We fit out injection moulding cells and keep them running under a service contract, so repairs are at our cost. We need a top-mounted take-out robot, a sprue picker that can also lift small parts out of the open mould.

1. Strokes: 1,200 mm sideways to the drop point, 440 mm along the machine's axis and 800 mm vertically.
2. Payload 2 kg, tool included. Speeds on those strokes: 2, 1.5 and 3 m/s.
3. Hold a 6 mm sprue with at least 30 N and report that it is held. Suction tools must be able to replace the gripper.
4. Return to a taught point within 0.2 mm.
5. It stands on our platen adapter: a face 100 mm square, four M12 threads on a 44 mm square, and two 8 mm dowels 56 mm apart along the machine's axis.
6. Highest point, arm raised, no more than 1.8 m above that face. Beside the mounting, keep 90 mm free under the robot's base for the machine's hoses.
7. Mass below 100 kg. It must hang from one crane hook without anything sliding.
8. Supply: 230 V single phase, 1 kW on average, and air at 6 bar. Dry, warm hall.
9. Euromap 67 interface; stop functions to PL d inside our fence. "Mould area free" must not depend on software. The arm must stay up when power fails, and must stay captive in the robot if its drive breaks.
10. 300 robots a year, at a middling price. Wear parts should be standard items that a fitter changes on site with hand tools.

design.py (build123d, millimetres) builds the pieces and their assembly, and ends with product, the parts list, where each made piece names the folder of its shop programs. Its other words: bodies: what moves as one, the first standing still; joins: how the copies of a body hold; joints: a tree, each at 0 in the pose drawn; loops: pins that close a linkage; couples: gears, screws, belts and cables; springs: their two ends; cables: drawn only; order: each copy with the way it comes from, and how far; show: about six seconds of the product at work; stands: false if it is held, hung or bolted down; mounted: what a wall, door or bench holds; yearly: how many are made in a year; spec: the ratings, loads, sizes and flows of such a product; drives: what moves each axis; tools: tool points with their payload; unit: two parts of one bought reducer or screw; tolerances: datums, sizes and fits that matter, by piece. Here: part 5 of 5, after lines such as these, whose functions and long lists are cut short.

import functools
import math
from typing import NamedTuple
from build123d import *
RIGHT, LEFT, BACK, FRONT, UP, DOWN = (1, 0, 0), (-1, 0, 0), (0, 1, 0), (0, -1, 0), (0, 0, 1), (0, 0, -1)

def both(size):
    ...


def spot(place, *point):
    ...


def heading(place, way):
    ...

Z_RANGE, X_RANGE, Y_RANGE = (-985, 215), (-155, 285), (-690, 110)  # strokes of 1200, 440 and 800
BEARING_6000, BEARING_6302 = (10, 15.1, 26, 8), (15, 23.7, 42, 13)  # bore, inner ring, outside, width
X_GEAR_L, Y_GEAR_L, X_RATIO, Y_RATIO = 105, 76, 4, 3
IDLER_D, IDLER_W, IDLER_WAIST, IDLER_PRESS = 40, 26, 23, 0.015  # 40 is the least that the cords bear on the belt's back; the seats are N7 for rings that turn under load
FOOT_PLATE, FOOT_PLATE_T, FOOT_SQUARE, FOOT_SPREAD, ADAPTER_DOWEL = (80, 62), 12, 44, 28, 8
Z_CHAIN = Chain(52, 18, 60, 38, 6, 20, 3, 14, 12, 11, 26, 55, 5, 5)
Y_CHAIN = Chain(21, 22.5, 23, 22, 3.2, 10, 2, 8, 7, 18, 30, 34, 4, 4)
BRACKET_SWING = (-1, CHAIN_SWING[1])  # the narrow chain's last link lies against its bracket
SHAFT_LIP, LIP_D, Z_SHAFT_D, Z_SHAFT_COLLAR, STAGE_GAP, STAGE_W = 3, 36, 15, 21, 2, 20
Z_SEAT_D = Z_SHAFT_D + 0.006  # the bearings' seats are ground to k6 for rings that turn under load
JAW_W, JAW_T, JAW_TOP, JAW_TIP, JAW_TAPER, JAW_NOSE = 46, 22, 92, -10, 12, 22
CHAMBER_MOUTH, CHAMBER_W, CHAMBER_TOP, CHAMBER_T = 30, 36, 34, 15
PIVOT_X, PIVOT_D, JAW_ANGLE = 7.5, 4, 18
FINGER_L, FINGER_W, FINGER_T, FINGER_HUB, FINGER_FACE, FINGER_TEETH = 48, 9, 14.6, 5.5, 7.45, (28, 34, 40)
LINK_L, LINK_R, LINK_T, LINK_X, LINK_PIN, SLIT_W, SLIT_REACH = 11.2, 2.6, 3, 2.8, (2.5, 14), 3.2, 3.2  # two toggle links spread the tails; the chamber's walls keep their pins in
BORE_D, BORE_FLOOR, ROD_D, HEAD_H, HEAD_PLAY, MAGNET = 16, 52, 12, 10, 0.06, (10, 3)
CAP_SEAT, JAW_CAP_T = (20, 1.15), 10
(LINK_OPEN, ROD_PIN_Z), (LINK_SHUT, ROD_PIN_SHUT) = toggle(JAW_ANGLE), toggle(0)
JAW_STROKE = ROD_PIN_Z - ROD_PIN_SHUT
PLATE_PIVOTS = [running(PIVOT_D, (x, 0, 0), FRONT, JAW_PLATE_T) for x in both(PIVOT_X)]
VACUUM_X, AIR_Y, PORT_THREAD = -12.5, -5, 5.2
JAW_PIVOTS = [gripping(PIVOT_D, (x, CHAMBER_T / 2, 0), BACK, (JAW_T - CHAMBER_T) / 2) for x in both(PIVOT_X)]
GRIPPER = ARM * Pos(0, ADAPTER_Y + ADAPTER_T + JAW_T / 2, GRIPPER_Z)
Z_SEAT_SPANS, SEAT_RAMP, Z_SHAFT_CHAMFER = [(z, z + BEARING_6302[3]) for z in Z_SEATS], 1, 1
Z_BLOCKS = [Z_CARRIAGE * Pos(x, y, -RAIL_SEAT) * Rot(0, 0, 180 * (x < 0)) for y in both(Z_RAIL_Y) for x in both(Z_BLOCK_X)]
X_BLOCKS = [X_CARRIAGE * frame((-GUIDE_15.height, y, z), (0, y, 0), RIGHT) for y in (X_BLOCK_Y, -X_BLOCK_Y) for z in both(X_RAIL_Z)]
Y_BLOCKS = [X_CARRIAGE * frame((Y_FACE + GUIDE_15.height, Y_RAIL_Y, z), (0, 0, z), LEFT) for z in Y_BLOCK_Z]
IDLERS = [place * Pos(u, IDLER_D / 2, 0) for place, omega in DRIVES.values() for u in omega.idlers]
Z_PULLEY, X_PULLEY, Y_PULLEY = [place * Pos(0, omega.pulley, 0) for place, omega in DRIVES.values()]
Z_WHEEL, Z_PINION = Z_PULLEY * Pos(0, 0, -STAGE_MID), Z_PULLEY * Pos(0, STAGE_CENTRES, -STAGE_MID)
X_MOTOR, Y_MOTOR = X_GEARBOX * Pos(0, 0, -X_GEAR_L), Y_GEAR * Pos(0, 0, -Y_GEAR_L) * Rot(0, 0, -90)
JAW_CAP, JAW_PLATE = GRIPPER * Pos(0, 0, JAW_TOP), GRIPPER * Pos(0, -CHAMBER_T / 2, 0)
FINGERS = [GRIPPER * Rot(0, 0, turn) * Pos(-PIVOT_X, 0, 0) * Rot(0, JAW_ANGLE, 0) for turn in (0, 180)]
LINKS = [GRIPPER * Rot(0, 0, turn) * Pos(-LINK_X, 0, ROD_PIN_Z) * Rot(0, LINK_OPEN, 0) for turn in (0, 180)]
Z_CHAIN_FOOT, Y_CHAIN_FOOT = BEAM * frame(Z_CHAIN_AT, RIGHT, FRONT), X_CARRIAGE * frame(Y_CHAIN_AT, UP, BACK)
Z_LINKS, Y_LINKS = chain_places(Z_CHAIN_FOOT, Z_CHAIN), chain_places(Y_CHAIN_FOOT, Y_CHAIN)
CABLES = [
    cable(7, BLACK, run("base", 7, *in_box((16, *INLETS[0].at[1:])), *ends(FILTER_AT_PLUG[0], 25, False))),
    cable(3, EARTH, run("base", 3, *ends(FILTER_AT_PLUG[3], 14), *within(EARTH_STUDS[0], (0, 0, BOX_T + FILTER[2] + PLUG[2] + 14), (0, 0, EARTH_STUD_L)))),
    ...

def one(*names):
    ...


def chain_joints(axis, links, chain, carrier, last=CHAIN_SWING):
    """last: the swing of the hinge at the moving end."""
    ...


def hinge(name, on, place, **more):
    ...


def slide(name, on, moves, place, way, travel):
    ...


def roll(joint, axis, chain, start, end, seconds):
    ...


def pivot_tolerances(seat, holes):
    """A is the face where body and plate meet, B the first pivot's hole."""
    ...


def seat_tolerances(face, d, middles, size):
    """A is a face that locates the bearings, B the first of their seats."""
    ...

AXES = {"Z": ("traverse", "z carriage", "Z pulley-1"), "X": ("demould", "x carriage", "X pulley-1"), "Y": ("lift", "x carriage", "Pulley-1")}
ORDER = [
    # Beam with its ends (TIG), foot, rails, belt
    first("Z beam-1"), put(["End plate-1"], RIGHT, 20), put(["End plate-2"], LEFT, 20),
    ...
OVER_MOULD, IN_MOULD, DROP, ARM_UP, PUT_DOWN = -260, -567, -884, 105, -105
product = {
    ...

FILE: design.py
    "joints": [
        slide("traverse", "base", "z carriage", Z_BLOCKS[0], RIGHT, Z_RANGE), slide("demould", "z carriage", "x carriage", X_BLOCKS[0], FRONT, X_RANGE),
        slide("lift", "x carriage", "arm", Y_BLOCKS[0], UP, Y_RANGE), slide("grip", "arm", "piston", JAW_CAP, DOWN, (0, JAW_STROKE)),
        *[{"name": name, "type": "hinge", "on": "arm", "moves": name, "at": spot(finger, 0, 0, 0), "axis": heading(finger, FRONT), "range": [0, JAW_ANGLE]}
          for name, finger in zip(("left finger", "right finger"), FINGERS)],
        *[{"name": name, "type": "hinge", "on": "piston", "moves": name, "at": spot(link, 0, 0, 0), "axis": heading(link, BACK), "range": [0, LINK_SHUT - LINK_OPEN]}
          for name, link in zip(("left link", "right link"), LINKS)],
        *[hinge(f"idler {k}", "z carriage" if k < 3 else "x carriage", idler) for k, idler in enumerate(IDLERS, 1)],
        hinge("z pulley", "z carriage", Z_PULLEY), hinge("x pulley", "x carriage", X_PULLEY), hinge("y pulley", "x carriage", Y_PULLEY),
        hinge("z rotor", "z carriage", Z_PINION), hinge("x rotor", "x carriage", X_MOTOR), hinge("y rotor", "x carriage", Y_MOTOR),
        *chain_joints("z", Z_LINKS, Z_CHAIN, "z carriage"), *chain_joints("y", Y_LINKS, Y_CHAIN, "arm", BRACKET_SWING),
    ],
    "loops": [
        {"between": ["z link 1", "base"], "at": spot(Z_CHAIN_FOOT, 0, 0, 0), "axis": BACK}, {"between": ["y link 1", "x carriage"], "at": spot(Y_CHAIN_FOOT, 0, 0, 0), "axis": BACK},
        *[{"between": [f"{side} link", f"{side} finger"], "at": spot(link, 0, 0, -LINK_L), "axis": BACK} for side, link in zip(("left", "right"), LINKS)],
    ],
    "couples": [
        *[{"follows": f"idler {2 * n + k}", "drive": joint, "between": [f"Idler-{2 * n + k}", f"{axis} belt-1"], "friction": True} for n, (axis, (joint, _, _)) in enumerate(AXES.items()) for k in (1, 2)],
        *[{"follows": f"{axis.lower()} pulley", "drive": f"idler {2 * n + 1}", "between": [pulley, f"Idler-{2 * n + 1}"], "belt": f"{axis} belt loop-1", "crossed": True}
          for n, (axis, (_, _, pulley)) in enumerate(AXES.items())],
        {"follows": "z rotor", "drive": "z pulley", "between": one("Z pinion", "Z wheel"), "belt": "Stage belt-1"},
        *[{"follows": f"{axis.lower()} rotor", "drive": f"{axis.lower()} pulley", "ratio": ratio, "between": one(f"{axis} gear input", f"{axis} gear output"), "unit": True}
          for axis, ratio in (("X", X_RATIO), ("Y", Y_RATIO))],
    ],
    "springs": [{"copy": "Spring-1", "from": ["arm", spot(GRIPPER, 0, 0, BORE_FLOOR)], "to": ["piston", spot(GRIPPER, 0, 0, JAW_TOP - HEAD_H)]}],
    "drives": [  # motor torque x ratio / pulley radius, less a tenth for gearing and belt; the piston at 6 bar, less its spring
        {"joint": "traverse", "by": one("Z motor", "Z rotor"), "rated": 360, "peak": 540, "speed": 2000},  # the module's current limit sets the peak
        {"joint": "demould", "by": one("X motor", "X rotor"), "rated": 120, "peak": 360, "speed": 1500},
        {"joint": "lift", "by": one("Y motor", "Y rotor"), "rated": 180, "peak": 540, "speed": 3000, "brake": True},
        {"joint": "grip", "by": one("Gripper body", "Piston"), "rated": 88, "peak": 88, "speed": 80},
    ],
    "tools": [{"on": "Gripper body-1", "at": spot(GRIPPER, 0, 0, -FINGER_TEETH[-1]), "payload_kg": 2}],  # the arm's load, tool included: parts take a suction tool on the adapter; the fingers pinch a 6 mm sprue with 37 N
    "cables": CABLES,
    "order": ORDER,
    "show": [
        *roll("lift", "y", Y_CHAIN, 0, ARM_UP, 0.3), *roll("traverse", "z", Z_CHAIN, 0, OVER_MOULD, 0.5), *roll("lift", "y", Y_CHAIN, ARM_UP, IN_MOULD, 0.7),
        {"move": {"demould": 200}, "seconds": 0.5}, {"move": {"grip": JAW_STROKE}, "seconds": 0.3}, {"move": {"demould": -60}, "seconds": 0.5},
        *roll("lift", "y", Y_CHAIN, IN_MOULD, ARM_UP, 0.7), *roll("traverse", "z", Z_CHAIN, OVER_MOULD, DROP, 0.8), *roll("lift", "y", Y_CHAIN, ARM_UP, PUT_DOWN, 0.4),
        {"move": {"grip": 0}, "seconds": 0.3}, *roll("lift", "y", Y_CHAIN, PUT_DOWN, ARM_UP, 0.4), *roll("traverse", "z", Z_CHAIN, DROP, 0, 1),
        {"move": {"demould": 0}, "seconds": 0.3}, *roll("lift", "y", Y_CHAIN, ARM_UP, 0, 0.3),
    ],
    "tolerances": {
        "Gripper body": pivot_tolerances(-CHAMBER_T / 2, JAW_PIVOTS), "Gripper plate": pivot_tolerances(0, PLATE_PIVOTS),
        "Z shaft": seat_tolerances([(Z_SHAFT_D + Z_SHAFT_COLLAR) / 4, 0, Z_SEAT_SPANS[0][1]], Z_SEAT_D, [sum(span) / 2 for span in Z_SEAT_SPANS], "js6"),  # 15 k6
        "Idler": seat_tolerances([(IDLER_D + BEARING_6000[2]) / 4, 0, -IDLER_W / 2], BEARING_6000[2] - IDLER_PRESS, both((IDLER_W - BEARING_6000[3]) / 2), [-0.013, 0.008]),  # 26 N7
    },
    "stands": False,
    "mounted": ["Foot-1"],
    "spec": {
        "grams": 77000,
        "volts": 230, "watts": 1000, "mates": [["Foot-1", f"holes {FOOT_SQUARE}"]],
        "flows": [{"of": "air", "bar": 1, "in": spot(JAW_CAP, VACUUM_X, JAW_T / 2 + 12, JAW_CAP_T / 2), "out": spot(JAW_CAP, VACUUM_X, AIR_Y, JAW_CAP_T + 12), "bore": 2}],  # vacuum for a tool
    },
}
